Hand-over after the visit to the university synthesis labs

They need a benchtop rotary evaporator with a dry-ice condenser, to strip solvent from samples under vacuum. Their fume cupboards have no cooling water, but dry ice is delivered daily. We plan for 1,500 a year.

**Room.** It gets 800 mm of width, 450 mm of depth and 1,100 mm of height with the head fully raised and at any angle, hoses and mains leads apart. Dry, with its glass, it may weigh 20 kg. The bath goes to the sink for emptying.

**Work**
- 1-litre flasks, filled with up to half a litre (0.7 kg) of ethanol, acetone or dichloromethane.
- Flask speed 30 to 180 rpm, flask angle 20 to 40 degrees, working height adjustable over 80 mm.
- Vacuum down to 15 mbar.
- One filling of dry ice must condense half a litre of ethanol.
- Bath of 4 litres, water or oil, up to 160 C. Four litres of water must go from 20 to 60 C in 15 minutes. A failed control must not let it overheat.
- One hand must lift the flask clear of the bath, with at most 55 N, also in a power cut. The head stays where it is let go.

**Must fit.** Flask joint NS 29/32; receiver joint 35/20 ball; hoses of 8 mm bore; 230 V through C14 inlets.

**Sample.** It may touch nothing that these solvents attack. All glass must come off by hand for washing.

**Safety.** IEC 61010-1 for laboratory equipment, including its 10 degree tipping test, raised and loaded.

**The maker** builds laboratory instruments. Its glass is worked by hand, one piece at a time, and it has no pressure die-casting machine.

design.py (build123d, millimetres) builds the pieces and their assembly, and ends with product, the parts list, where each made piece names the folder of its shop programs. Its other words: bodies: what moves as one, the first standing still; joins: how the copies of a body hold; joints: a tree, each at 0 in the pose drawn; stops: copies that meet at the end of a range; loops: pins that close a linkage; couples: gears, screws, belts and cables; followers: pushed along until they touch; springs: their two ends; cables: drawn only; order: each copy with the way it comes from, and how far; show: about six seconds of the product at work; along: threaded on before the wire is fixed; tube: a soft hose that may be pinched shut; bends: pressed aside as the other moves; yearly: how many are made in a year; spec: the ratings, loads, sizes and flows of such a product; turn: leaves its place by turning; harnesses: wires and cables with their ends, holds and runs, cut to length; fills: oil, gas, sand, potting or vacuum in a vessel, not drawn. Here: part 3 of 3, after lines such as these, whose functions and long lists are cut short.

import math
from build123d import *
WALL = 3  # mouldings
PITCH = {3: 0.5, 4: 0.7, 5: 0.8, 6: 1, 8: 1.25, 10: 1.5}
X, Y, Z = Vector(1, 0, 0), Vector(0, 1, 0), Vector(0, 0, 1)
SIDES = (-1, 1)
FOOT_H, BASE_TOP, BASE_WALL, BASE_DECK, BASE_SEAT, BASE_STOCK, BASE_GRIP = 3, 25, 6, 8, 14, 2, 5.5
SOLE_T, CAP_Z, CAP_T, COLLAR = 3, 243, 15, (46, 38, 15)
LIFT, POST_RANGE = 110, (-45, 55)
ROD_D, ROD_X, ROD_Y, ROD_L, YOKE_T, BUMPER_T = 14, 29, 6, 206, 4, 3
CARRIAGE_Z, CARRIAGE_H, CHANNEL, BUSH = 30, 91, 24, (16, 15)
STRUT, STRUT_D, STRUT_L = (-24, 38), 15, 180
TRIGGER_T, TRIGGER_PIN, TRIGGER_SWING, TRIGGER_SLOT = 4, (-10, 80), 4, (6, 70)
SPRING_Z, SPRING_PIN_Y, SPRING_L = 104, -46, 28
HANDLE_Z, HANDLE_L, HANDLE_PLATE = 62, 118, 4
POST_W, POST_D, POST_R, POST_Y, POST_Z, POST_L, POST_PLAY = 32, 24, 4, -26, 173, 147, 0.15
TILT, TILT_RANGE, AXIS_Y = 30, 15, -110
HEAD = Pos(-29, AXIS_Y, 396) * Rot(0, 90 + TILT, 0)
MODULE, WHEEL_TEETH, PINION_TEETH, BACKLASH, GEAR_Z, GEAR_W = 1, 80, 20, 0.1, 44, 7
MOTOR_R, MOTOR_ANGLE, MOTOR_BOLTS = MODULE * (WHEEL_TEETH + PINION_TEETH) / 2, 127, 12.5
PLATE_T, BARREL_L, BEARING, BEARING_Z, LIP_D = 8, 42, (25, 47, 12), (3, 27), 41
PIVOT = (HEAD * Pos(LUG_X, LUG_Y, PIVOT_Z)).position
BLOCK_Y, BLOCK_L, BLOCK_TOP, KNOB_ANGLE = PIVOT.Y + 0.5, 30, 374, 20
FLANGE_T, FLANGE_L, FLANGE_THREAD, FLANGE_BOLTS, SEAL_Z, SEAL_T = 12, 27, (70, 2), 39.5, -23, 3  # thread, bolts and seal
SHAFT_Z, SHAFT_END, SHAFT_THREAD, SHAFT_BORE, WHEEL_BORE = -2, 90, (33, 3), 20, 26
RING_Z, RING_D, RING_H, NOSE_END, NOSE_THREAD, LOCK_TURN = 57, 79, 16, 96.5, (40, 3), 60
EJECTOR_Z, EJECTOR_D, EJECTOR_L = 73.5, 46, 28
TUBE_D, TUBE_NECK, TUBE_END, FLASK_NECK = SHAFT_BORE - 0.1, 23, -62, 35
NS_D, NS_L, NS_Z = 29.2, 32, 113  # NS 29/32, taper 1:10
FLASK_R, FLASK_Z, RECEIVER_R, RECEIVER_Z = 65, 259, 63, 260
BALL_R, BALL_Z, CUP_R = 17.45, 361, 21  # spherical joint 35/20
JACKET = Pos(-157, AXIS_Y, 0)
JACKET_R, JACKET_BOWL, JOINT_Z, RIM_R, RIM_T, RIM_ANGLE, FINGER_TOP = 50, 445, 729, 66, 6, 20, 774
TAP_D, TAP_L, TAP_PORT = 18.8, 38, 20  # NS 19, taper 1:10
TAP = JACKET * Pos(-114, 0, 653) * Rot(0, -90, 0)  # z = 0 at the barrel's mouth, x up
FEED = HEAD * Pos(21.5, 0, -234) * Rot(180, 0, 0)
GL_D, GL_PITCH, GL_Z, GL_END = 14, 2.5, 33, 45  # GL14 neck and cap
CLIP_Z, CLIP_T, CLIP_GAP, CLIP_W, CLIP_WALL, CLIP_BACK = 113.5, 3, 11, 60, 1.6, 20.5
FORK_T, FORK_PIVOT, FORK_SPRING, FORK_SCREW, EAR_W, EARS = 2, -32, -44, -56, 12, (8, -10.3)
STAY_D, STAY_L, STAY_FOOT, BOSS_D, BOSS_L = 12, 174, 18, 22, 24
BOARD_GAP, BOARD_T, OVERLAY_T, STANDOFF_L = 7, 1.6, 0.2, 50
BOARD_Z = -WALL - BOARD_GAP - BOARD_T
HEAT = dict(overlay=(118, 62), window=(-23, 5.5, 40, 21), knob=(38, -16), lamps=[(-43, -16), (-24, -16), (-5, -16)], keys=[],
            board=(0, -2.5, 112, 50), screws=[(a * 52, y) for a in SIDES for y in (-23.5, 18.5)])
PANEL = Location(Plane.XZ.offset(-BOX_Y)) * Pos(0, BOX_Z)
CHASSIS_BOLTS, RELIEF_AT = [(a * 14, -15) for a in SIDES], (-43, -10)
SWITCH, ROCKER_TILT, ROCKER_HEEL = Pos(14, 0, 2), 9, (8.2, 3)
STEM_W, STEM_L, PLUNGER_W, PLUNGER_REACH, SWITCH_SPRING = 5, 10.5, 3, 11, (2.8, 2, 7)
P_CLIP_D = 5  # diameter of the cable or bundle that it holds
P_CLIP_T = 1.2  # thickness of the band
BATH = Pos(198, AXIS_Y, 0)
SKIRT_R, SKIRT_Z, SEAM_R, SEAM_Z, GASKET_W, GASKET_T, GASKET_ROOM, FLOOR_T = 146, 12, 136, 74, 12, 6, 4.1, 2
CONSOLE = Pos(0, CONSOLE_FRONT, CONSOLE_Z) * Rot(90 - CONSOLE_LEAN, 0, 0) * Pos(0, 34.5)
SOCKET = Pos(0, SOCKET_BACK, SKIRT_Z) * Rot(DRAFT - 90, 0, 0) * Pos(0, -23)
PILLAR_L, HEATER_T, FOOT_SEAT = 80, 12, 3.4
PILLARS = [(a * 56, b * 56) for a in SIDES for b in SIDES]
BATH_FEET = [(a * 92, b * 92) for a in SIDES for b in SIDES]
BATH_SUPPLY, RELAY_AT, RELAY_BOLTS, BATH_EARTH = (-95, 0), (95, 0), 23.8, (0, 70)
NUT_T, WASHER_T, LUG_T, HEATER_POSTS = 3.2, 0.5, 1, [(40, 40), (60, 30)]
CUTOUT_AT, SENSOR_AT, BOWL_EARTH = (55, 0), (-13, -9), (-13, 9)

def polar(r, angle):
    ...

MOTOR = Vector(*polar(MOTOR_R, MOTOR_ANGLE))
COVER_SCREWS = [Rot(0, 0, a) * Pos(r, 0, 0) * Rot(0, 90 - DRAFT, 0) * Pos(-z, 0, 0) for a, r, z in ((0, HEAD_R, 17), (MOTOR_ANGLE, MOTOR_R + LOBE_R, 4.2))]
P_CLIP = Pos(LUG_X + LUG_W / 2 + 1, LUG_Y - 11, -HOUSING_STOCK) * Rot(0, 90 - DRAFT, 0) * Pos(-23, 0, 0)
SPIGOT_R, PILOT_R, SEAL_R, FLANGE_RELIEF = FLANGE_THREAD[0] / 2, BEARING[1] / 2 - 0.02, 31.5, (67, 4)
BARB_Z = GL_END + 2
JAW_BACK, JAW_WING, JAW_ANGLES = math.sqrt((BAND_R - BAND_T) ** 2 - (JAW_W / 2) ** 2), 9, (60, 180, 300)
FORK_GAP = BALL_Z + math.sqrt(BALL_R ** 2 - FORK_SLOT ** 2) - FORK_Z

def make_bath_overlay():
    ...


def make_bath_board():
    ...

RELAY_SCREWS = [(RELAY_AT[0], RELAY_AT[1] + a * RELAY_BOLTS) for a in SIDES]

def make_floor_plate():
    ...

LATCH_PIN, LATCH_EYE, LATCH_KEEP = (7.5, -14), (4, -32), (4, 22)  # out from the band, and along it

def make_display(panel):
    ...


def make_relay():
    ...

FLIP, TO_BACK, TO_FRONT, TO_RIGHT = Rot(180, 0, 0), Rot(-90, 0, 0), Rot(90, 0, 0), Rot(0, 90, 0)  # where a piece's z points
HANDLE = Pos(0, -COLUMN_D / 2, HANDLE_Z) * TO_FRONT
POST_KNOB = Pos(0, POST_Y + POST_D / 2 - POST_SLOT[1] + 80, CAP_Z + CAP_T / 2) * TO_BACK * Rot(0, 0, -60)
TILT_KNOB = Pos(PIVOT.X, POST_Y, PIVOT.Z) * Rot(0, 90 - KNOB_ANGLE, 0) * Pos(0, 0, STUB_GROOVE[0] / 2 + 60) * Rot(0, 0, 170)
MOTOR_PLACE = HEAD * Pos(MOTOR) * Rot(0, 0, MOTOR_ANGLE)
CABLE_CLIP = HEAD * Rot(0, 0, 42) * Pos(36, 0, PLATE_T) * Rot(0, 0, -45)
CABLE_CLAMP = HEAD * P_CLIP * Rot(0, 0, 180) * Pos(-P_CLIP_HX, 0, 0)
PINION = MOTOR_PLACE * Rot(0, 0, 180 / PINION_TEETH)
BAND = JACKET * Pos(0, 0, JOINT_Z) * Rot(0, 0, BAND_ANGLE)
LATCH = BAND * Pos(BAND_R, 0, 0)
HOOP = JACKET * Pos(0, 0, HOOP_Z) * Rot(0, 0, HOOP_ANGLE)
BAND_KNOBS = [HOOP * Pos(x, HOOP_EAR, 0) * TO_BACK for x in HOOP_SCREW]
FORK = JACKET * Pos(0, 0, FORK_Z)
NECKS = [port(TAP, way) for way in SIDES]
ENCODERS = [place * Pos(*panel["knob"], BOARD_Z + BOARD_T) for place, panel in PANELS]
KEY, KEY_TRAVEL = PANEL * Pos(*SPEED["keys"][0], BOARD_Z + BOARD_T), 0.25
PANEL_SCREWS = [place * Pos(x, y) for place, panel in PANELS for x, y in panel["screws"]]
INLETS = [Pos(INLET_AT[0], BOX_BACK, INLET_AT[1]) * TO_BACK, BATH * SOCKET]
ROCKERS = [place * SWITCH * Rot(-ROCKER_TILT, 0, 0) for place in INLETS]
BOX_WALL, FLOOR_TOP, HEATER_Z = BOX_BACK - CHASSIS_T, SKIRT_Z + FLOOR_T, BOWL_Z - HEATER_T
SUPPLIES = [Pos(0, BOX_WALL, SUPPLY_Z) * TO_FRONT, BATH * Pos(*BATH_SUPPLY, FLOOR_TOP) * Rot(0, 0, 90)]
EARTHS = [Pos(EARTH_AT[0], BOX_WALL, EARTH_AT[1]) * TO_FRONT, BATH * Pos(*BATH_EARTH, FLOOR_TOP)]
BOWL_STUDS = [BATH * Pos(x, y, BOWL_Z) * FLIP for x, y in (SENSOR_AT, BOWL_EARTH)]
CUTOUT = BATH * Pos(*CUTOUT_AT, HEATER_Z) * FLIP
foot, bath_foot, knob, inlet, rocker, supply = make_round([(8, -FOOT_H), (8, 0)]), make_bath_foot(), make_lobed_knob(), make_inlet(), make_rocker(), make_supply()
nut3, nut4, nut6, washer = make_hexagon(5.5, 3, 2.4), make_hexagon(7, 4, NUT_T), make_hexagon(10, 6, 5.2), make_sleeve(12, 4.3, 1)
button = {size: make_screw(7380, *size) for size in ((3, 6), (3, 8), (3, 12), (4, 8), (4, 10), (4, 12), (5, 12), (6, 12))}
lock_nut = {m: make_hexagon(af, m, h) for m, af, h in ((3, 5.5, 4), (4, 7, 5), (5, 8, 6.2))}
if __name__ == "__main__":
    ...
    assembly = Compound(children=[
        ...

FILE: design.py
        BATH * CONSOLE * make_bath_overlay(),  # Bath overlay-1
        BATH * CONSOLE * Pos(0, 0, BOARD_Z) * make_bath_board(),  # Bath board-1
        BATH * CONSOLE * Pos(*HEAT["window"][:2], BOARD_Z + BOARD_T) * make_display(HEAT),  # Bath display-1
        *[place * Pos(0, 0, BOARD_Z) * FLIP * nut3 for place in PANEL_SCREWS[4:]],  # Board nut
        BATH * Pos(0, 0, SKIRT_Z) * make_floor_plate(),  # Floor plate-1
        *[BATH * Pos(x, y, SKIRT_Z) * FLIP * button[5, 12] for x, y in PILLARS],  # Floor screw
        SUPPLIES[1] * supply,  # Bath supply-1
        BATH * Pos(*RELAY_AT, FLOOR_TOP) * make_relay(),  # Relay-1
        *[BATH * Pos(x, y, SKIRT_Z) * FLIP * button[4, 12] for x, y in RELAY_SCREWS],  # Relay screw
        *[BATH * Pos(x, y, FLOOR_TOP + 4) * lock_nut[4] for x, y in RELAY_SCREWS],  # Relay nut
        *[BATH * Pos(x, y, SKIRT_Z) * bath_foot for x, y in BATH_FEET],  # Bath foot
        *[BATH * Pos(x, y, SKIRT_Z - FOOT_SEAT) * FLIP * button[5, 12] for x, y in BATH_FEET],  # Foot screw
        *[BATH * Pos(x, y, FLOOR_TOP) * lock_nut[5] for x, y in BATH_FEET],  # Foot nut
    ])


def made(name, material, finish, **more):
    return {name: dict(folder=name.lower().replace(" ", "_"), material=material, finish=finish, **more)}


def bought(what, material, finish, grams, **more):
    return dict(bought=what, material=material, finish=finish, grams=grams, **more)


def thread(male, size, z0, z1, place=Pos()):
    return {"male": male, "d": size[0], "pitch": size[1], "from": point(place, z=z0), "to": point(place, z=z1)}


def point(place, x=0, y=0, z=0):
    return list((place * Pos(x, y, z)).position)


def way(place, x=0, y=0, z=1):
    return list((place * Pos(x, y, z)).position - place.position)


def copies(names):
    """"Base, Foot-1:3" stands for Base-1, Foot-1, Foot-2, Foot-3."""
    out = []
    for name in names.split(", "):
        stem, _, span = name.rpartition("-") if name[-1].isdigit() else (name, "", "1")
        out += [f"{stem}-{k}" for k in range(int(span.split(":")[0]), int(span.split(":")[-1]) + 1)]
    return out


def join(kind, first, others):
    return [[*copies(first), other, kind] for other in copies(others)]


def put(names, side=None, travel=0, **more):
    return {"put": [names] if names[0] == "@" else copies(names), **({"from": list(side), "travel": travel} if side else {}), **more}


def group(name, *steps):
    return {"group": name, "steps": list(steps)}


def joint(name, kind, on, place, span=None, **more):
    return {"name": name, "type": kind, "on": on, "moves": name, "at": point(place), "axis": way(place), **({"range": list(span)} if span else {}), **more}


def act(name, moves, grip, at, by, curve, held="Base-1"):
    return {"act": name, "joint": moves, "from": curve[0][0], "to": curve[-1][0], "grip": grip, "at": at, "hold": held, "by": by, "curve": curve, "source": "worked"}


def end(on, by, place, at, out, row=(1, 0, 0), **more):
    return {"on": on, "by": by, "at": point(place, *at), "out": way(place, *out), "row": way(place, *row), **more}


def hold(place, at, along, **more):
    return {"at": point(place, *at), "along": way(place, *along), **more}


def harness(name, after, ends, runs, wires, **holds):
    return {"name": name, "after": after, "ends": ends, "holds": holds, "runs": runs, "wires": wires}


def inlet_tabs(k):
    return end(f"Mains inlet-{k + 1}", "spade 4.8", INLETS[k], (-8, 0, -24), (0, 0, -1), pitch=9)


def terminals(k, side):
    """The mains (1) or low-voltage (-1) pair of a supply."""
    return end(("Motor supply-1", "Bath supply-1")[k], "ferrule", SUPPLIES[k], (35 * side, 0, 16), (0, 0, 1), (0, 1, 0), pitch=7.5)


def relay_screws(side):
    return end("Relay-1", "ferrule", BATH * Pos(*RELAY_AT, FLOOR_TOP), (0, 22 * side, 23), (0, 0, 1), pitch=27)


def earth_lug(k, out):
    return end(f"Earth screw-{k + 1}", "ring M4", EARTHS[k], (0, 0, NUT_T + WASHER_T), out, (0, 0, 1))


GLASS, STEEL, ALLOY, EXTRUDED, ACETAL = "borosilicate glass 3.3", "stainless steel 304", "aluminium 6061-T6", "aluminium 6063-T6", "acetal (POM)"
WHITE, DARK, GREEN, GREY = "#eeeeec plastic", "#474347 plastic", "#4f9a4c paint", "#8b8d9b plastic"
AXIS, FACE, SLANT = Vector(way(HEAD)), Vector(way(PANEL)), Vector(way(CONSOLE))
GL, M8 = (GL_D, GL_PITCH), (8, PITCH[8])
LATCH_UNIT, MOTOR_UNIT = "adjustable toggle latch 65 long, M4 draw rod, weld-on", "brushless outer-rotor motor 40 mm, 24 V 20 W, 900 rpm, built-in driver with speed output"
STRUT_UNIT, ENCODER_UNIT = "gas spring 6/15, stroke 150, 60 N, M6 ends", "panel encoder EC11 with push switch, 20 clicks, D shaft 15 mm, 5 V"
LIVE, NEUTRAL, EARTH = [f"0.75 mm2 {colour} silicone" for colour in ("brown", "blue", "green-yellow")]
KEY_UNIT = "tact switch 6 x 6 x 9.5, 1.6 N, 12 V 50 mA"
INLET_UNIT = "IEC appliance inlet with switch and fuse, C14, 10 A, snap-in, 2 mm, linked inside, with a T6.3 A fuse, rocker 3 N, spring 2.6 N/mm, free length 8.5"
SWITCHES = list(zip((1, 2), ("drive", "bath"), ROCKERS))

product = {
    "name": "Rotary evaporator with dry-ice condenser",
    "yearly": 1500,
    "pieces": {
        **made("Base", "cast iron", "#e6e6e4 paint"), **made("Sole plate", "mild steel S235", "black paint"),
        **made("Guide rod", "stainless steel 303", "stainless steel"), **made("Lock rod", "stainless steel 303", "stainless steel"),
        **made("Yoke", "mild steel S235", "zinc steel"), **made("Carriage", EXTRUDED, "aluminium"), **made("Trigger", STEEL, "stainless steel"),
        **made("Column shell", EXTRUDED, "aluminium"), **made("Handle", "PA6-GF30", "#2b282b plastic"), **made("Column cap", ALLOY, "#3f3e41 anodised aluminium"),
        **made("Post", EXTRUDED, "aluminium"), **made("Pivot block", EXTRUDED, "aluminium"), **made("Pivot stub", "stainless steel 303", "stainless steel"),
        **made("Drive housing", "aluminium A356", "#e6e6e4 paint"), **made("Bearing spacer", ALLOY, "aluminium"),
        **made("Drive shaft", "stainless steel 303", "stainless steel", threads=[thread(True, SHAFT_THREAD, SHAFT_END, RING_Z + 11)]),
        **made("Wheel", ACETAL, WHITE), **made("Pinion", "brass C360", "brass"), **made("Head cover", "PC-ABS V0", WHITE),
        **made("Drive flange", ALLOY, "#474347 anodised aluminium", threads=[thread(True, FLANGE_THREAD, -FLANGE_L, -FLANGE_T - FLANGE_RELIEF[1])]),
        **made("Lock ring", "PP-GF30", DARK, threads=[thread(False, SHAFT_THREAD, RING_H - WALL, SHAFT_END - RING_Z + 0.6), thread(True, NOSE_THREAD, RING_H, NOSE_END - RING_Z - 1)]),
        **made("Ejector nut", ACETAL, DARK, threads=[thread(False, NOSE_THREAD, 0, EJECTOR_L - WALL)]),
        **made("Condenser nut", "PP-GF30", DARK, threads=[thread(False, FLANGE_THREAD, 0, 16)]),
        **made("Vacuum seal", "PTFE", WHITE), **made("Flask clip", ACETAL, "#e23b48 plastic", flexible=True),
        **made("Vapour tube", GLASS, "clear"), **made("Evaporating flask", GLASS, "clear"), **made("Receiver", GLASS, "clear"), **made("Cold finger", GLASS, "clear"),
        **made("Condenser jacket", GLASS, "clear", threads=[thread(True, GL, GL_Z, GL_END, JACKET.inverse() * neck) for neck in NECKS]),
        **made("Vacuum plug", GLASS, "clear"), **made("Feed plug", GLASS, "clear"), **made("Hose barb", "PTFE", WHITE),
        **made("Screw cap", "PP", "#17b04a plastic", threads=[thread(False, GL, 0, 14)]), **made("Lid", "PP", "#f2f2f2 plastic"),
        **made("Clamp band", STEEL, GREEN, flexible=True), **made("Clamp jaw", STEEL, GREEN), **made("Clamp fork", STEEL, "stainless steel"),
        **made("Support bracket", STEEL, "stainless steel"), **made("Support rod", "stainless steel 303", "stainless steel", threads=[thread(True, (10, PITCH[10]), -STAY_FOOT, -3)]),
        **made("Support band", STEEL, "stainless steel"), **made("Band liner", "foam", "#a5564d rubber"), **made("Band boss", STEEL, "stainless steel"),
        **made("Control chassis", "galvanised steel DX51D", "zinc steel"), **made("Control cover", "PC-ABS V0", WHITE), **made("Control knob", "ABS", "#3a3b44 plastic"),
        **made("Speed overlay", "PC", "#b1b1b9 plastic", flexible=True), **made("Bath overlay", "PC", GREY, flexible=True),
        **made("Speed board", "FR4", "green circuit board"), **made("Bath board", "FR4", "green circuit board"),
        **made("Bowl", STEEL, "stainless steel"), **made("Bath jacket", "PC V0", WHITE), **made("Bath base", "PC-ABS V0", WHITE),
        **made("Floor plate", "galvanised steel DX51D", "zinc steel"),
        **{name: {"bought": size} for size, names in {
            "ISO4762 M4x16": ["Flange screw"], "ISO4762 M5x16": ["Block screw"], "ISO4762 M6x30": ["Rod screw"], "ISO7380 M3x6": ["Cut-out screw"], "ISO7380 M3x8": ["Back screw"], "ISO7380 M3x12": ["Supply screw"],
            "ISO7380 M4x8": ["Chassis screw"], "ISO7380 M4x10": ["Cover screw", "P-clip screw"], "ISO7380 M4x12": ["Earth screw", "Relay screw"], "ISO10511 M3": ["Supply nut"], "ISO10511 M4": ["Relay nut"], "ISO7040 M5": ["Foot nut"],
            "ISO7380 M5x12": ["Lid screw", "Bracket screw", "Floor screw", "Foot screw"], "ISO7380 M6x12": ["Yoke screw"], "ISO10642 M3x12": ["Motor screw"], "ISO10642 M3x16": ["Panel screw"],
            "ISO4026 M3x5": ["Pinion screw"], "ISO4026 M6x10": ["Boss screw"], "ISO4032 M3": ["Board nut"], "ISO4032 M4": ["Terminal nut", "Lug nut"], "ISO4035 M6": ["Gas spring nut"], "RIVET 3x24.6": ["Fork rivet"], "ISO4032 M10": ["Rod nut"],
            "ISO2338 5x50": ["Carriage pin"], "FOOT 16x3": ["Foot"], "BEARING 6005": ["Bearing outer ring", "Bearing inner ring"]}.items() for name in names},
        "Cap screw": {"bought": "ISO4762 M4x20", "finish": "blackened steel"}, "Handle screw": {"bought": "ISO10642 M4x16", "finish": "blackened steel"},
        **{name: {"bought": f"ORING {size}", "material": f"rubber {kind}"} for name, size, kind in (
            ("Cushion ring", "20x1.5", "FKM"), ("Grip ring", "22.6x3", "FKM"), ("Seal ring", "55x2", "FFKM"), ("Flange ring", "112x4", "FFKM"), ("Neck ring", "9x2.5", "FFKM"))},
        "Stop pin": bought("hardened dowel pin 5 m6 x 16, steel, ISO 8734", "hardened steel", "steel", 2.4),
        "Bumper": bought("rubber washer 14 x 22 x 3", "rubber", "black rubber", 1), "Bush": bought("wrapped composite bush 14 x 16 x 15", "steel, PTFE-lined", "zinc steel", 5),
        "Gas spring rod": bought(STRUT_UNIT, "steel", "chrome", 40, threads=[thread(True, (6, 1), -7, 5)]),
        "Gas spring tube": bought(STRUT_UNIT, "steel", "black paint", 90, threads=[thread(True, (6, 1), STRUT_L, STRUT_L + 7)]),
        "Trigger spacer": bought("nylon spacer 5.2 x 10 x 9.5", "PA6", WHITE, 1), "Board spacer": bought("nylon spacer 3.2 x 6 x 7", "PA6", WHITE, 0.2),
        **made("Trigger spring", STEEL, "stainless steel"), **made("Fork spring", STEEL, "stainless steel"),
        **{f"{name} knob": bought(f"three-lobe knob 66, M8x{length} stud", "PA6", DARK, 25) for name, length in (("Post", 80), ("Tilt", 60))},
        **{f"{name} knob stud": bought(f"three-lobe knob 66, M8x{length} stud", "steel", "stainless steel", 30, threads=[thread(True, M8, -length, 0)]) for name, length in (("Post", 80), ("Tilt", 60))},
        "Circlip": bought("shaft circlip DIN 471 25 x 1.2", "spring steel", "blackened steel", 2, flexible=True), "Cover washer": bought("large washer ISO 7093 M4", "steel", "zinc steel", 1),
        "Motor stator": bought(MOTOR_UNIT, "steel", "zinc steel", 90, threads=[thread(False, (3, 0.5), 0, 6, Pos(*polar(MOTOR_BOLTS, a))) for a in (60, 180, 300)]),
        "Motor rotor": bought(MOTOR_UNIT, "steel", "zinc steel", 60),
        "Seal garter": bought("garter spring 21 x 2", STEEL, "stainless steel", 1, flexible=True), "Nut coil ring": bought("garter spring 54 x 6", STEEL, "stainless steel", 8, flexible=True),
        "Lid knob": bought("mushroom knob 33, M5 bush", "bakelite", "black plastic", 12, threads=[thread(False, (5, 0.8), 0, 12)]),
        "Band spacer": bought("spacer 6.4 x 12 x 6.5", STEEL, "stainless steel", 4), "Band knob": bought("star knob 32, M6x16 stud, DIN 6336", "PA6", "black plastic", 16, threads=[thread(True, (6, 1), -16, 0)]),
        "Latch base": bought(LATCH_UNIT, STEEL, GREEN, 10), "Latch keeper": bought("weld-on keeper for an M4 draw rod", STEEL, "stainless steel", 5),
        "Latch lever": bought(LATCH_UNIT, STEEL, GREEN, 14), "Latch rod": bought(LATCH_UNIT, STEEL, "stainless steel", 11),
        **{name: {"bought": f"ISO4032 M{m}", "material": STEEL, "finish": "stainless steel"} for name, m in (("Fork nut", 4), ("Band nut", 6))},
        "Fork screw": bought("knurled thumb screw M4x30", STEEL, "stainless steel", 6, threads=[thread(True, (4, 0.7), -34, -4)]),
        "Lock washer": bought("toothed lock washer DIN 6797 M4", "spring steel", "zinc steel", 0.2), "Cable clip": bought("self-adhesive cable clip, 4.5 mm", "PA6", WHITE, 0.4),
        "P-clip": bought("nylon P-clip 5 mm, 10 wide, M4, black", "PA6", "black plastic", 0.6, flexible=True), "Strain relief": bought("strain relief bushing, hole 10 x 9, round cord 5", "PA6", "black plastic", 1),
        "Standoff": bought("hexagon standoff M3 x 50, female-female", "brass", "nickel", 9, threads=[thread(False, (3, 0.5), 0, STANDOFF_L)]),
        "Pillar": bought("hexagon standoff M5 x 80, female-female", STEEL, "stainless steel", 24, threads=[thread(False, (5, 0.8), 0, PILLAR_L)]),
        "Speed display": bought("LED display, four red digits 14 mm, serial input 5 V 40 mA", "epoxy", "#3a2226 plastic", 14),
        "Bath display": bought("LED display, three red digits 14 mm, serial input 5 V 30 mA", "epoxy", "#3a2226 plastic", 9),
        "Interval key": bought(KEY_UNIT, "PA6", "black plastic", 0.3), "Key plunger": bought(KEY_UNIT, "PA6", "black plastic", 0.1),
        "Lamp": bought("red LED lamp 5 mm on a spacer, 2 V 10 mA", "epoxy", "#c8202c plastic", 0.4),
        "Encoder": bought(ENCODER_UNIT, "steel", "zinc steel", 4.5), "Encoder shaft": bought(ENCODER_UNIT, "aluminium", "aluminium", 1.4),
        "Mains inlet": bought(INLET_UNIT, "PA6", "black plastic", 27), "Rocker": bought(INLET_UNIT, "PC", "red plastic", 1.5),
        "Switch plunger": bought(INLET_UNIT, "PA6", WHITE, 0.04), "Contact blade": bought(INLET_UNIT, "brass", "silver", 0.2),
        "Switch spring": bought(INLET_UNIT, "spring steel", "steel", 0.07),
        "Motor supply": bought("encapsulated power supply 230 V to 24 V, 30 W, screw terminals", "PBT", "black plastic", 120),
        "Bath supply": bought("encapsulated power supply 230 V to 5 V, 30 W, screw terminals", "PBT", "black plastic", 100),
        "Relay": bought("zero-cross solid-state relay 230 V 10 A, 5 V input, screw terminals", "PBT", "black plastic", 90),
        "Heater stud": bought("weld stud M5 x 25", STEEL, "stainless steel", 4, threads=[thread(True, (5, 0.8), 1, 25)]),
        "Terminal stud": bought("weld stud M4 x 10", STEEL, "stainless steel", 1, threads=[thread(True, (4, 0.7), 0, 10)]),
        "Heating plate": bought("cast-in heating plate 190 mm, 230 V 1010 W, with thermal fuse", "aluminium", "aluminium", 780,
                                threads=[thread(False, (3, 0.5), 0, 8, Pos(CUTOUT_AT[0], CUTOUT_AT[1] + a * 12)) for a in SIDES]),
        "Cut-out": bought("thermal cut-out 220 C, 230 V 10 A, snap disc on a fixed bracket", "steatite", "white ceramic", 8),
        "Sensor": bought("Pt1000 temperature sensor in an M4 ring lug, 260 C", "nickel-plated copper", "nickel", 3),
        "Rim gasket": bought("self-adhesive soft silicone sponge strip 12 x 6, 200 C", "silicone foam", "grey rubber", 9),
        "Insulation": bought("self-adhesive glass-wool lagging 10 mm", "glass wool", "yellow felt", 40),
        "Bath foot": bought("rubber foot 25 x 12, screw hole M5, 14 kg", "rubber", "black rubber", 7)},
    "bodies": {
        "frame": ["Base-1"],  # takes the bath too, which stands loose beside the stand
        "lift": copies("Carriage, Bush-1:4, Carriage pin-1:2, Trigger spacer-1:2, Trigger spring, Column shell, Handle, Handle screw-1:4, Column cap, Cap screw-1:4, Gas spring tube"),
        "trigger": ["Trigger-1"], "post knob": copies("Post knob, Post knob stud"), "tilt knob": copies("Tilt knob, Tilt knob stud"),
        "post": copies("Post, Pivot block, Block screw-1:2, Control chassis, Chassis screw-1:2, Strain relief, Control cover, Speed overlay, Speed board, Speed display, Standoff-1:4, Back screw-1:4, "
                       "Motor supply, Panel screw-1:4, Board spacer-1:4, Lamp-1:2, Encoder, Mains inlet, Contact blade, Supply screw-1:2, Supply nut-1:2, Earth screw, Terminal nut, Lock washer, Lug nut, Interval key"),
        "tilt": copies("Drive housing, Pivot stub, Stop pin, Bearing outer ring-1:2, Bearing spacer, Motor stator, Motor screw-1:3, Cable clip, P-clip, P-clip screw, Drive flange, Flange screw-1:3, Head cover, Cover washer, "
                       "Cover screw-1:2, Vacuum seal, Seal garter-1:2, Seal ring, Nut coil ring, Condenser jacket, Flange ring, Cold finger, Clamp band, Clamp jaw-1:3, Latch base, Latch keeper, "
                       "Neck ring-1:2, Hose barb-1:2, Support bracket, Bracket screw-1:2, Support rod, Rod nut, Support band-1:2, Band liner-1:2, Band boss, Boss screw, Band spacer-1:2, Band nut-1:2"),
        "spin": copies("Drive shaft, Bearing inner ring-1:2, Circlip, Wheel, Cushion ring, Grip ring"), "motor": copies("Motor rotor, Pinion, Pinion screw"),
        "lock ring": ["Lock ring-1"], "tube": ["Vapour tube-1"], "condenser nut": ["Condenser nut-1"], "band knob 1": ["Band knob-1"], "band knob 2": ["Band knob-2"], "cap 1": ["Screw cap-1"], "cap 2": ["Screw cap-2"],
        "ejector": ["Ejector nut-1"], "flask": ["Evaporating flask-1"], "clip": ["Flask clip-1"],
        "lid": copies("Lid, Lid knob, Lid screw"), "latch": ["Latch lever-1"], "latch rod": ["Latch rod-1"], "vacuum tap": ["Vacuum plug-1"], "feed tap": ["Feed plug-1"],
        "pinch clamp": copies("Clamp fork, Fork nut, Fork rivet, Fork spring"), "pinch": ["Clamp fork-2"], "pinch screw": ["Fork screw-1"], "receiver": ["Receiver-1"],
        "speed knob": copies("Encoder shaft, Control knob"), "heat knob": copies("Encoder shaft-2, Control knob-2"), "key": ["Key plunger-1"],
        **{f"{name} switch": [f"Rocker-{k}", f"Switch spring-{k}"] for k, name, _ in SWITCHES}, **{f"{name} plunger": [f"Switch plunger-{k}"] for k, name, _ in SWITCHES}},
    "joins": [  # the screws of rods, yoke, motor, pinion and flange also take thread-locker
        *join("glue", "Base", "Foot-1:5"), *join("glue", "Yoke", "Bumper-1:2"), *join("glue", "Drive housing", "Cable clip"), *join("press", "Carriage", "Bush-1:4, Carriage pin-1:2"), *join("press", "Drive housing", "Pivot stub, Stop pin"),
        *join("press", "Drive shaft", "Bearing inner ring-1:2, Wheel"), *join("snap", "Drive shaft", "Circlip"),
        *join("weld", "Clamp band", "Clamp jaw-1:3, Latch base, Latch keeper"), *join("weld", "Support band", "Band boss, Band nut-1:2"), *join("weld", "Clamp fork", "Fork nut"), *join("glue", "Support band", "Band liner"), *join("glue", "Support band-2", "Band liner-2"),
        *join("snap", "Control chassis", "Mains inlet, Strain relief"), *join("snap", "Bath base", "Mains inlet-2"), *join("glue", "Control cover", "Speed overlay"), *join("glue", "Bath base", "Bath overlay"),
        *join("solder", "Speed board", "Speed display, Lamp-1:2, Encoder, Interval key"), *join("solder", "Bath board", "Bath display, Lamp-3:5, Encoder-2"),
        *join("press", "Encoder shaft", "Control knob"), *join("press", "Encoder shaft-2", "Control knob-2"),
        *join("weld", "Bowl", "Heater stud-1:4, Terminal stud-1:2"), *join("glue", "Bowl", "Insulation, Rim gasket")],
    "joints": [
        joint("lift", "slide", "frame", Pos(0, ROD_Y, CARRIAGE_Z), (0, LIFT), after={"trigger": TRIGGER_SWING}, holds_by=["Trigger-1", "Lock rod-1"]),
        joint("trigger", "hinge", "lift", Pos(0, *TRIGGER_PIN) * Rot(0, -90, 0), (0, TRIGGER_SWING)),
        # The post and tilt knobs have the half turn of their use; they can also be screwed right out
        joint("post knob", "screw", "lift", POST_KNOB, (0, 180), pitch=PITCH[8]),
        joint("post", "slide", "lift", Pos(0, POST_Y, CAP_Z), POST_RANGE, after={"post knob": 180}, holds_by=["Post knob stud-1", "Post-1"]),
        joint("tilt knob", "screw", "post", TILT_KNOB, (0, 180), pitch=PITCH[8]),
        joint("tilt", "hinge", "post", Pos(PIVOT) * TO_BACK, (-TILT_RANGE, TILT_RANGE), after={"tilt knob": 180, "trigger": TRIGGER_SWING, "lift": LIFT}, holds_by=["Tilt knob stud-1", "Pivot stub-1"]),
        joint("motor", "hinge", "tilt", MOTOR_PLACE), joint("spin", "hinge", "tilt", HEAD),
        joint("lock ring", "screw", "spin", HEAD, (0, LOCK_TURN), pitch=SHAFT_THREAD[1]),  # frees the tube at 60 degrees, and has no stop there
        joint("tube", "slide", "spin", HEAD, (0, 165), comes_out=True, after={"clip": 35, "trigger": TRIGGER_SWING, "lift": LIFT, "post knob": 180, "post": POST_RANGE[1], "flask": NS_L + 13, "lock ring": LOCK_TURN}, holds_by=["Grip ring-1", "Vapour tube-1"]),
        # The clip is sprung on to both necks, and the flask sticks on its taper
        joint("clip", "slide", "tube", HEAD * Pos(0, 0, NS_Z) * TO_FRONT, (0, 35), loose=True, holds_by=["Flask clip-1", "Vapour tube-1"]),
        joint("flask", "slide", "tube", HEAD * Pos(0, 0, NS_Z), (0, NS_L + 13), loose=True, after={"clip": 35, "trigger": TRIGGER_SWING, "lift": LIFT}, holds_by=["Evaporating flask-1", "Vapour tube-1"]),
        joint("ejector", "screw", "lock ring", HEAD, (0, 1500), pitch=NOSE_THREAD[1], after={"clip": 35, "flask": 2}),
        joint("condenser nut", "screw", "tilt", HEAD * FLIP, (0, 1440), pitch=FLANGE_THREAD[1], comes_out=True),
        *[joint(f"band knob {k + 1}", "screw", "tilt", place, (0, 2160), pitch=PITCH[6], comes_out=True) for k, place in enumerate(BAND_KNOBS)],
        *[joint(f"cap {k + 1}", "screw", "tilt", neck, (0, 1800), pitch=GL_PITCH, comes_out=True) for k, neck in enumerate(NECKS)],
        joint("lid", "slide", "tilt", JACKET * Pos(0, 0, FINGER_TOP), (0, 20), loose=True),
        joint("latch", "hinge", "tilt", LATCH * Pos(*LATCH_PIN), (0, 100), holds_by=["Latch rod-1", "Latch keeper-1"]),
        joint("latch rod", "hinge", "latch", LATCH * Pos(*LATCH_EYE)),
        *[joint(f"{name.lower()} tap", "turn-slide", "tilt", place, range={"slide": [0, 70], "turn": [-180, 180]}, comes_out=True, holds_by=[f"{name} plug-1", "Condenser jacket-1"]) for name, place in (("Vacuum", TAP), ("Feed", FEED))],
        # The pinch clamp is squeezed open to slide off, and the receiver, which it holds, also swivels on its ball
        joint("pinch clamp", "slide", "tilt", FORK * Rot(0, -90, 0), (0, 50), loose=True),
        joint("pinch screw", "screw", "pinch clamp", FORK * Pos(FORK_SCREW, 0, 0) * FLIP, (0, 2160), pitch=PITCH[4]),
        joint("pinch", "hinge", "pinch clamp", FORK * Pos(FORK_PIVOT, 0, FORK_GAP / 2) * TO_FRONT, (0, 7), after={"pinch screw": 2160}),
        joint("receiver", "slide", "tilt", JACKET * Pos(0, 0, BALL_Z) * FLIP, (0, 20), loose=True, after={"pinch clamp": 50}),

        # Each knob is also pressed, 0.5 inside its encoder, to start and stop
        joint("key", "slide", "post", KEY * FLIP, (0, KEY_TRAVEL)), joint("speed knob", "hinge", "post", ENCODERS[0]), joint("heat knob", "hinge", "frame", ENCODERS[1]),
        *[joint(f"{name} switch", "hinge", on, place * TO_RIGHT, (0, 2 * ROCKER_TILT)) for (_, name, place), on in zip(SWITCHES, ("post", "frame"))],
        *[joint(f"{name} plunger", "slide", f"{name} switch", place, (0, 0.5)) for _, name, place in SWITCHES]],
    "followers": [{"joint": f"{name} plunger", "between": [f"Switch plunger-{k}", f"Contact blade-{k}"], "toward": -1} for k, name, _ in SWITCHES],
    "stops": [{"joint": name, "at": at, "between": copies(pair)} for name, at, pair in (
        ("lift", 0, "Column shell, Sole plate"), ("lift", LIFT, "Carriage, Bumper"), ("trigger", 0, "Trigger, Lock rod"), ("trigger", TRIGGER_SWING, "Trigger, Column shell"),
        *[("post", end, "Post, Post knob stud") for end in POST_RANGE], *[("tilt", a * TILT_RANGE, "Stop pin, Pivot block") for a in SIDES],
        *[(f"{name} switch", end, f"Rocker-{k}, Mains inlet-{k}") for k, name, _ in SWITCHES for end in (0, 2 * ROCKER_TILT)])],
    "loops": [{"between": ["latch rod", "tilt"], "type": "slot", "at": point(LATCH, *LATCH_KEEP), "axis": list(Z), "along": way(LATCH, 0, 1, 0)}],  # the rod lies in the keeper's open fork
    "couples": [{"follows": "spin", "drive": "motor", "ratio": -PINION_TEETH / WHEEL_TEETH, "between": ["Wheel-1", "Pinion-1"]}],
    "bends": [["Flask clip-1", "Vapour tube-1"], ["Flask clip-1", "Evaporating flask-1"]],
    "springs": [{"copy": "Trigger spring-1", "from": ["lift", [0, SPRING_PIN_Y + 2.5, SPRING_Z]], "to": ["trigger", [0, SPRING_PIN_Y + 2.5 + SPRING_L, SPRING_Z]]},
                {"copy": "Gas spring tube-1", "from": ["frame", [*STRUT, BASE_TOP]], "to": ["lift", [*STRUT, CAP_Z]]},
                *[{"copy": f"Switch spring-{k}", "from": [f"{name} switch", point(place)], "to": [f"{name} plunger", point(place, z=-SWITCH_SPRING[2])]} for k, name, place in SWITCHES],
                {"copy": "Fork spring-1", "from": ["pinch clamp", point(FORK, FORK_SPRING)], "to": ["pinch", point(FORK, FORK_SPRING, 0, FORK_GAP)]}],
    "cables": [{"d": 4, "finish": WHITE, "through": [["tilt", at, list(AXIS)] for at in (point(FEED, z=-TAP_L - 10), point(FEED, 0, 16, -98), point(HEAD, z=TUBE_END - 5), point(HEAD, z=NS_Z + 60))]}],  # the feed tap's PTFE dip tube, led past the finger's drip tip; a hose
    "harnesses": [
        harness("Drive mains", "Lug nut-1", {"inlet": inlet_tabs(0), "supply": terminals(0, 1), "earth": earth_lug(0, (-1, 0, 0))},
                [["inlet", 75, [30, -24, 415], "supply"], ["inlet", 100, [-5, -22, 400], [-30, -3, 398], [-43, 9, 398], "earth"]],
                [["L", "inlet.3", "supply.1", LIVE, 0.2], ["N", "inlet.2", "supply.2", NEUTRAL, 0.2], ["PE", "inlet.1", "earth.1", EARTH]]),
        harness("Drive 24 V", "Lug nut-1", {"supply": terminals(0, -1), "board": {"board": "Speed board-1", "ref": "J1"}},
                [["supply", 90, [-25, -18, 435], [-8, 2, 455], "board"]],
                [["+24V", "supply.1", "board.1", "AWG22 red", 1], ["GND", "supply.2", "board.2", "AWG22 black", 1]]),
        harness("Motor", "Cable clip-1", {"motor": end("Motor stator-1", "lead", HEAD * Pos(MOTOR), (20, 0, PLATE_T + 4), (1, 0, 0), (0, 1, 0), pitch=1.6),
                                         "board": {"board": "Speed board-1", "ref": "J2", "fitted_in_place": True}},
                [["motor", 43, "clip"], {"via": ["clip", 55, point(HEAD, 46, 30, 12), "lug", 65, "relief"], "cover": "sleeve"}, ["relief", 135, [-45, -14, 420], [-45, 0, 470], "board"]],
                [[net, f"motor.{k + 1}", f"board.{k + 1}", f"AWG22 {colour}", amps]
                 for k, (net, colour, amps) in enumerate((("+24V", "red", 0.9), ("GND", "black", 0.9), ("PWM", "blue", 0.01), ("DIR", "white", 0.01), ("SPEED", "yellow", 0.01)))],
                clip=hold(CABLE_CLIP, (0, 0, 4), (1, 0, 0), by="Cable clip-1"), lug=hold(CABLE_CLAMP, (0, 0, P_CLIP_D / 2 + P_CLIP_T), (0, -1, 0), by="P-clip-1", after="P-clip-1"),
                relief=hold(Pos(*RELIEF_AT, BLOCK_TOP), (0, 0, 1), (0, 0, 1), by="Strain relief-1", after="Strain relief-1")),
        harness("Bath mains", "@console",
                {"inlet": inlet_tabs(1), "supply": terminals(1, 1), "relay": relay_screws(1), "floor": earth_lug(1, (-1, 0, 0)),
                 "bowl": end("Terminal stud-2", "ring M4", BOWL_STUDS[1], (0, 0, 0), (1, 0, 0), (0, 0, 1)), "cut-out": end("Cut-out-1", "spade 6.3", CUTOUT, (0, 0, 13), (0, 0, 1), pitch=10),
                 **{f"heater {k + 1}": end("Heating plate-1", "spade 6.3", BATH * Pos(x, y, HEATER_Z), (0, 0, -8), (0, 0, -1)) for k, (x, y) in enumerate(HEATER_POSTS)}},
                [["inlet", 55, "back"], ["back", 130, "supply"], ["back", 55, "floor"], ["back", 105, point(BATH, 8, 9, 80), "bowl"], ["back", 65, "middle"], ["middle", 90, "relay"], ["middle", 45, "cut-out"],
                 ["middle", 50, "heater 1"], ["middle", 55, "heater 2"]],
                [["L", "inlet.1", "relay.1", LIVE, 4.4], ["L", "inlet.1", "supply.1", LIVE, 0.1], ["L1", "relay.2", "cut-out.1", LIVE, 4.4], ["L2", "cut-out.2", "heater 2.1", LIVE, 4.4],
                 ["N", "inlet.2", "heater 1.1", NEUTRAL, 4.4], ["N", "inlet.2", "supply.2", NEUTRAL, 0.1], ["PE", "inlet.3", "floor.1", EARTH], ["PE", "floor.1", "bowl.1", EARTH]],
                back=hold(BATH, (0, 65, 45), (0, -1, 0)), middle=hold(BATH, (30, 15, 40), (1, 0, 0))),
        harness("Bath 5 V", "@console", {"supply": terminals(1, -1), "board": {"board": "Bath board-1", "ref": "J1"}},
                [{"via": ["supply", 150, point(BATH, -85, -70, 55), point(BATH, -35, -105, 25), "board"], "cover": "twisted"}],
                [["+5V", "supply.1", "board.1", "AWG24 red", 0.1], ["GND", "supply.2", "board.2", "AWG24 black", 0.1]]),
        harness("Relay control", "@console", {"relay": relay_screws(-1), "board": {"board": "Bath board-1", "ref": "J3"}},
                [{"via": ["relay", 150, point(BATH, 90, -55, 65), point(BATH, 60, -100, 35), "board"], "cover": "twisted"}],
                [["+5V", "relay.1", "board.1", "AWG24 red", 0.02], ["RELAY", "relay.2", "board.4", "AWG24 white", 0.02]]),
        harness("Sensor", "@console", {"sensor": end("Sensor-1", "lead", BOWL_STUDS[0], (16, 0, 2), (1, 0, 0), (0, 1, 0)), "board": {"board": "Bath board-1", "ref": "J2"}},
                [{"via": ["sensor", 125, point(BATH, 10, -11, 85), point(BATH, -15, -30, 65), point(BATH, -42, -50, 70), "tie", 135, "board"], "cover": "twisted"}],
                [["SENSE", "sensor.1", "board.1", "AWG26 white PTFE", 0.001], ["GND", "sensor.2", "board.3", "AWG26 red PTFE", 0.001]], tie=hold(BATH * Pos(*PILLARS[0]), (5.8, 0, 55), (0, 0, -1), tie="Pillar-1"))],
    "order": [
        put("Base"), put("Foot-1:5", -Z, 10), group("gas spring", put("Gas spring rod, Gas spring tube"), put("Gas spring nut", -Z, 15)), put("@gas spring", Z, 15), put("Sole plate", Z, 230), put("Guide rod-1:2, Lock rod", Z, 10), put("Rod screw-1:3", -Z, 45),
        group("carriage", put("Carriage"), put("Bush-1:2", -Z, 20), put("Bush-3:4", Z, 20)), put("@carriage", Z, 210),
        put("Trigger", -Y, 60), put("Trigger spacer-1:2", Z, 60), put("Carriage pin-1:2", X, 70), put("Trigger spring", Z, 30),
        group("yoke", put("Yoke"), put("Bumper-1:2", -Z, 10)), put("@yoke", Z, 10), put("Yoke screw-1:3", Z, 20), put("Column shell", Z, 230),
        put("Handle", -Y, 100), put("Handle screw-1:4", -Y, 20), put("Column cap", Z, 30),  # screwed on to the extended gas spring, then pressed down
        put("Cap screw-1:4", Z, 25), put("Post", Z, 90), put("Post knob, Post knob stud", Y, 80),
        put("Pivot block", Z, 10), put("Block screw-1:2", Z, 60),
        group("chassis", put("Control chassis"), put("Mains inlet, Rocker, Switch spring, Switch plunger, Contact blade", Y, 30), put("Motor supply", -Y, 20), put("Supply screw-1:2", Y, 15), put("Supply nut-1:2", -Y, 35), put("Earth screw", Y, 15), put("Terminal nut", -Y, 15), put("Lock washer", -Y, 15), put("Lug nut", -Y, 15)),
        put("@chassis", Z, 10), put("Chassis screw-1:2", Z, 12),
        group("head", put("Drive housing"), put("Pivot stub", Y, 25), put("Stop pin", Y, 15), put("Bearing outer ring-2, Bearing inner ring-2", -AXIS, 45), put("Bearing spacer", -AXIS, 35),
              put("Bearing outer ring, Bearing inner ring", -AXIS, 20), put("Motor stator, Motor rotor", AXIS, 60), put("Motor screw-1:3", -AXIS, 15), put("Cable clip", AXIS, 60), put("Pinion", AXIS, 30),
              put("Pinion screw", way(PINION, 1, 0, 0), 10), group("shaft", put("Drive shaft"), put("Wheel", -AXIS, 60)), put("@shaft", AXIS, 70), put("Circlip", -AXIS, 10),
              put("Drive flange", -AXIS, 10), put("Flange screw-1:3", -AXIS, 35), put("Head cover", AXIS, 95), put("Cover washer", way(HEAD * COVER_SCREWS[0]), 10),
              *[put(f"Cover screw-{k + 1}", way(HEAD * place), 15) for k, place in enumerate(COVER_SCREWS)], put("P-clip", way(HEAD * P_CLIP), 10), put("P-clip screw", way(HEAD * P_CLIP), 15), put("Support bracket", -AXIS, 10), put("Bracket screw-1:2", -AXIS, 14)),
        put("@head", -Y, 40), put("Strain relief", -Z, 12), put("Tilt knob, Tilt knob stud", way(TILT_KNOB), 30),
        group("speed board", put("Speed board"), put("Speed display, Lamp-1:2", FACE, 10), put("Encoder, Encoder shaft", FACE, 10), put("Interval key, Key plunger", FACE, 10), put("Board spacer-1:4", FACE, 10)),
        group("cover", put("Control cover"), put("@speed board", -FACE, 70), put("Panel screw-1:4", FACE, 20), put("Standoff-1:4", -FACE, 55), put("Speed overlay", FACE, 15), put("Control knob", FACE, 15)),
        put("@cover", Z, 160), put("Back screw-1:4", Y, 12),
        group("bath board", put("Bath board"), put("Bath display, Lamp-3:5", SLANT, 10), put("Encoder-2, Encoder shaft-2", SLANT, 10), put("Board spacer-5:8", SLANT, 10)),
        group("console", put("Bath base"), put("@bath board", path=[list(-24 * SLANT), [0, 0, -80]]), put("Panel screw-5:8", SLANT, 20), put("Board nut-1:4", -SLANT, 10),
              put("Bath overlay", SLANT, 15), put("Control knob-2", SLANT, 15), put("Mains inlet-2, Rocker-2, Switch spring-2, Switch plunger-2, Contact blade-2", way(SOCKET), 30)),
        group("floor", put("Floor plate"), put("Bath supply, Relay", Z, 10), put("Supply screw-3:4, Relay screw-1:2", -Z, 15), put("Supply nut-3:4, Relay nut-1:2", Z, 35), put("Earth screw-2", -Z, 15), put("Terminal nut-2", Z, 15), put("Lock washer-2", Z, 15), put("Lug nut-2", Z, 15),
              put("Bath foot-1:4", -Z, 10), put("Foot screw-1:4", -Z, 20), put("Foot nut-1:4", Z, 15)),
        group("bath", put("Bowl"), put("Heater stud-1:4, Terminal stud-1:2", -Z, 10), put("Heating plate", -Z, 30), put("Pillar-1:4", -Z, 20), put("Cut-out, Sensor", -Z, 20),
              put("Lock washer-3:4", -Z, 20), put("Cut-out screw-1:2, Terminal nut-3:4", -Z, 20), put("Insulation", -Z, 220), put("Rim gasket", -Z, 230), put("Bath jacket", -Z, 230), put("@console", -Z, 100),
              put("@floor", -Z, 50), put("Floor screw-1:4", -Z, 15)),
        put("Cushion ring", AXIS, 25), put("Grip ring", AXIS, 10), put("Lock ring", AXIS, 40), put("Ejector nut", AXIS, 30), put("Vapour tube", AXIS, 170), put("@bath", X, 30),
        group("seal", put("Vacuum seal"), put("Seal garter-1:2", in_place="opened"), put("Seal ring", -AXIS, 10)), put("@seal", -AXIS, 55),
        group("condenser", put("Condenser jacket"), put("Condenser nut", AXIS, 25), put("Nut coil ring", in_place="opened")), put("@condenser", -AXIS, 45),
        group("stay", put("Support band"), put("Band boss", Y, 10), put("Band nut-1:2", way(HOOP, 0, -1, 0), 15), put("Band liner", Z, 30), put("Support rod", Z, 180), put("Boss screw", Y, 15)),
        put("@stay", path=[[0, 0, 19], way(HOOP, 0, -70, 0)]), put("Rod nut", -Z, 20), group("front band", put("Support band-2"), put("Band liner-2", Z, 30)), put("@front band", way(HOOP, 0, 1, 0), 60),
        put("Band spacer-1:2", Z, 25), put("Band knob-1:2", way(HOOP, 0, 1, 0), 25), put("Flange ring", Z, 10), put("Cold finger", Z, 285),
        group("band", put("Clamp band"), *[put(f"Clamp jaw-{k + 1}", way(BAND, *polar(-1, a), 0), 15) for k, a in enumerate(JAW_ANGLES)], put("Latch keeper", way(BAND, 1, 0, 0), 15),
              put("Latch base, Latch lever, Latch rod", way(BAND, 1, 0, 0), 20)), put("@band", in_place="opened"),
        group("lid", put("Lid"), put("Lid knob", Z, 10), put("Lid screw", -Z, 20)), put("@lid", Z, 20), put("Vacuum plug", way(TAP), 45), put("Feed plug", way(FEED), 60),
        *[put(f"{name}-{k + 1}", way(neck), travel) for k, neck in enumerate(NECKS) for name, travel in (("Neck ring", 10), ("Hose barb", 10), ("Screw cap", 38))],
        put("Receiver", -Z, 20), group("pinch clamp", put("Clamp fork"), put("Fork nut", -Z, 10), put("Fork screw", Z, 15), put("Fork spring", Z, 10), put("Clamp fork-2", Z, 25), put("Fork rivet", Y, 30)),
        put("@pinch clamp", -X, 55), put("Evaporating flask", path=[list(60 * AXIS), [0, 0, 120]]), put("Flask clip", -Y, 35)],
    "show": [{"light": True, "seconds": 0.5}, {"move": {"trigger": TRIGGER_SWING}, "seconds": 0.3}, {"move": {"lift": LIFT}, "seconds": 0.8}, {"move": {"post knob": 180}, "seconds": 0.3},
             {"move": {"post": POST_RANGE[0]}, "seconds": 0.4}, {"move": {"post knob": 0}, "seconds": 0.3}, {"move": {"lift": 0}, "seconds": 0.8},
             {"move": {"trigger": 0}, "seconds": 0.2}, {"move": {"speed knob": -90, "heat knob": -120}, "seconds": 0.5}, {"move": {"motor": 1440}, "seconds": 1.2, "steady": True}],
    "fills": [{"in": "Bowl-1", "of": "water", "litres": 4.5}],  # the finger's dry ice and the flask's charge stand under "loads"
    "spec": {
        "volts": 230, "watts": 1050, "ip": 20, "rpm": 200, "range_c": [-78, 180], "hot": {"Heating plate-1": 200}, "meets": ["water", "ethanol", "acetone"],
        "wetted": copies("Evaporating flask, Vapour tube, Vacuum seal, Condenser jacket, Cold finger, Receiver, Vacuum plug, Feed plug, Hose barb-1:2, Seal ring, Flange ring, Neck ring-1:2"),
        "mates": [["Vapour tube-1", "NS 29/32 cone"], ["Evaporating flask-1", "NS 29/32 socket"], ["Condenser jacket-1", "GL14 neck"]],
        "work": [{"drive": "motor", "by": "motor", "out": "spin", "newtons": 400, "rated": 200}],
        "flows": [{"of": "air", "in": point(HEAD, z=FLASK_Z), "out": point(NECKS[1], z=BARB_Z + 18), "open": {"vacuum tap.turn": 0}, "shut": {"vacuum tap.turn": 90}, "bore": 4}],
        "loads": [{"on": "Evaporating flask-1", "newtons": 10, "way": [0, 0, -1], "at": point(HEAD, z=FLASK_Z)}, {"on": "Cold finger-1", "newtons": 8, "way": [0, 0, -1], "at": point(JACKET, z=600)}],
        "acts": [
            act("lift the lid", "lid", "Lid knob-1", point(JACKET, z=FINGER_TOP + 27), [], [[0, 0.6], [20, 0.6]]),
            act("switch on", "drive switch", "Rocker-1", point(ROCKERS[0], 0, -7, 2.9), ["Switch spring-1", ["Switch plunger-1", "Contact blade-1"]], [[0, 3.2], [7.5, 2.7], [10.5, -0.4], [2 * ROCKER_TILT, -1.1]]),
            act("set the bath", "heat knob", "Control knob-2", point(ENCODERS[1], z=18), ["encoder detent"], [[0, 0], [5, 12], [9, 0], [13, -8], [18, 0]]),
            act("loosen the tilt knob", "tilt knob", "Tilt knob-1", point(TILT_KNOB, z=21), [["Tilt knob stud-1", "Pivot stub-1"]], [[0, 3000], [15, 40], [180, 30]]),
            act("set the speed", "speed knob", "Control knob-1", point(ENCODERS[0], z=18), ["encoder detent"], [[0, 0], [5, 12], [9, 0], [13, -8], [18, 0]]),
            act("turn the vacuum tap", "vacuum tap.turn", "Vacuum plug-1", point(TAP, z=17), [["Vacuum plug-1", "Condenser jacket-1"], "grease"], [[0, 200], [5, 140], [90, 140]]),
            act("squeeze the trigger", "trigger", "Trigger-1", [0, -130, 42], ["Trigger spring-1"], [[0, 5], [TRIGGER_SWING, 6]]),
            act("raise the lift", "lift", "Handle-1", point(HANDLE, z=HANDLE_L - 10), [["Bush-1", "Guide rod-1"]], [[0, 26], [5, 23], [LIFT, 30]]),  # friction and weight, less the gas spring's push
            act("pull the clip off", "clip", "Flask clip-1", point(HEAD, 1.5 - CLIP_W / 2, 0, CLIP_Z), [["Flask clip-1", "Vapour tube-1"], ["Flask clip-1", "Evaporating flask-1"]], [[0, 0.9], [2, 2.1], [7, 0.9], [14, 0], [35, 0]]),
            act("eject the flask", "ejector", "Ejector nut-1", point(HEAD, z=EJECTOR_Z + 18), ["stuck taper"], [[0, 20], [1300, 20], [1400, 180], [1500, 20]], "Lock ring-1"),
            act("ground joint", "flask", "Evaporating flask-1", point(HEAD, z=NS_Z + 25), [["Evaporating flask-1", "Vapour tube-1"]], [[0, 20], [1, 2], [NS_L + 13, 1]], "Lock ring-1"),
            act("spring clamp", "pinch", "Clamp fork-2", point(FORK, -61, 0, FORK_GAP + FORK_T), ["Fork spring-1"], [[0, 6.5], [7, 8]], "Clamp fork-1")]},
}
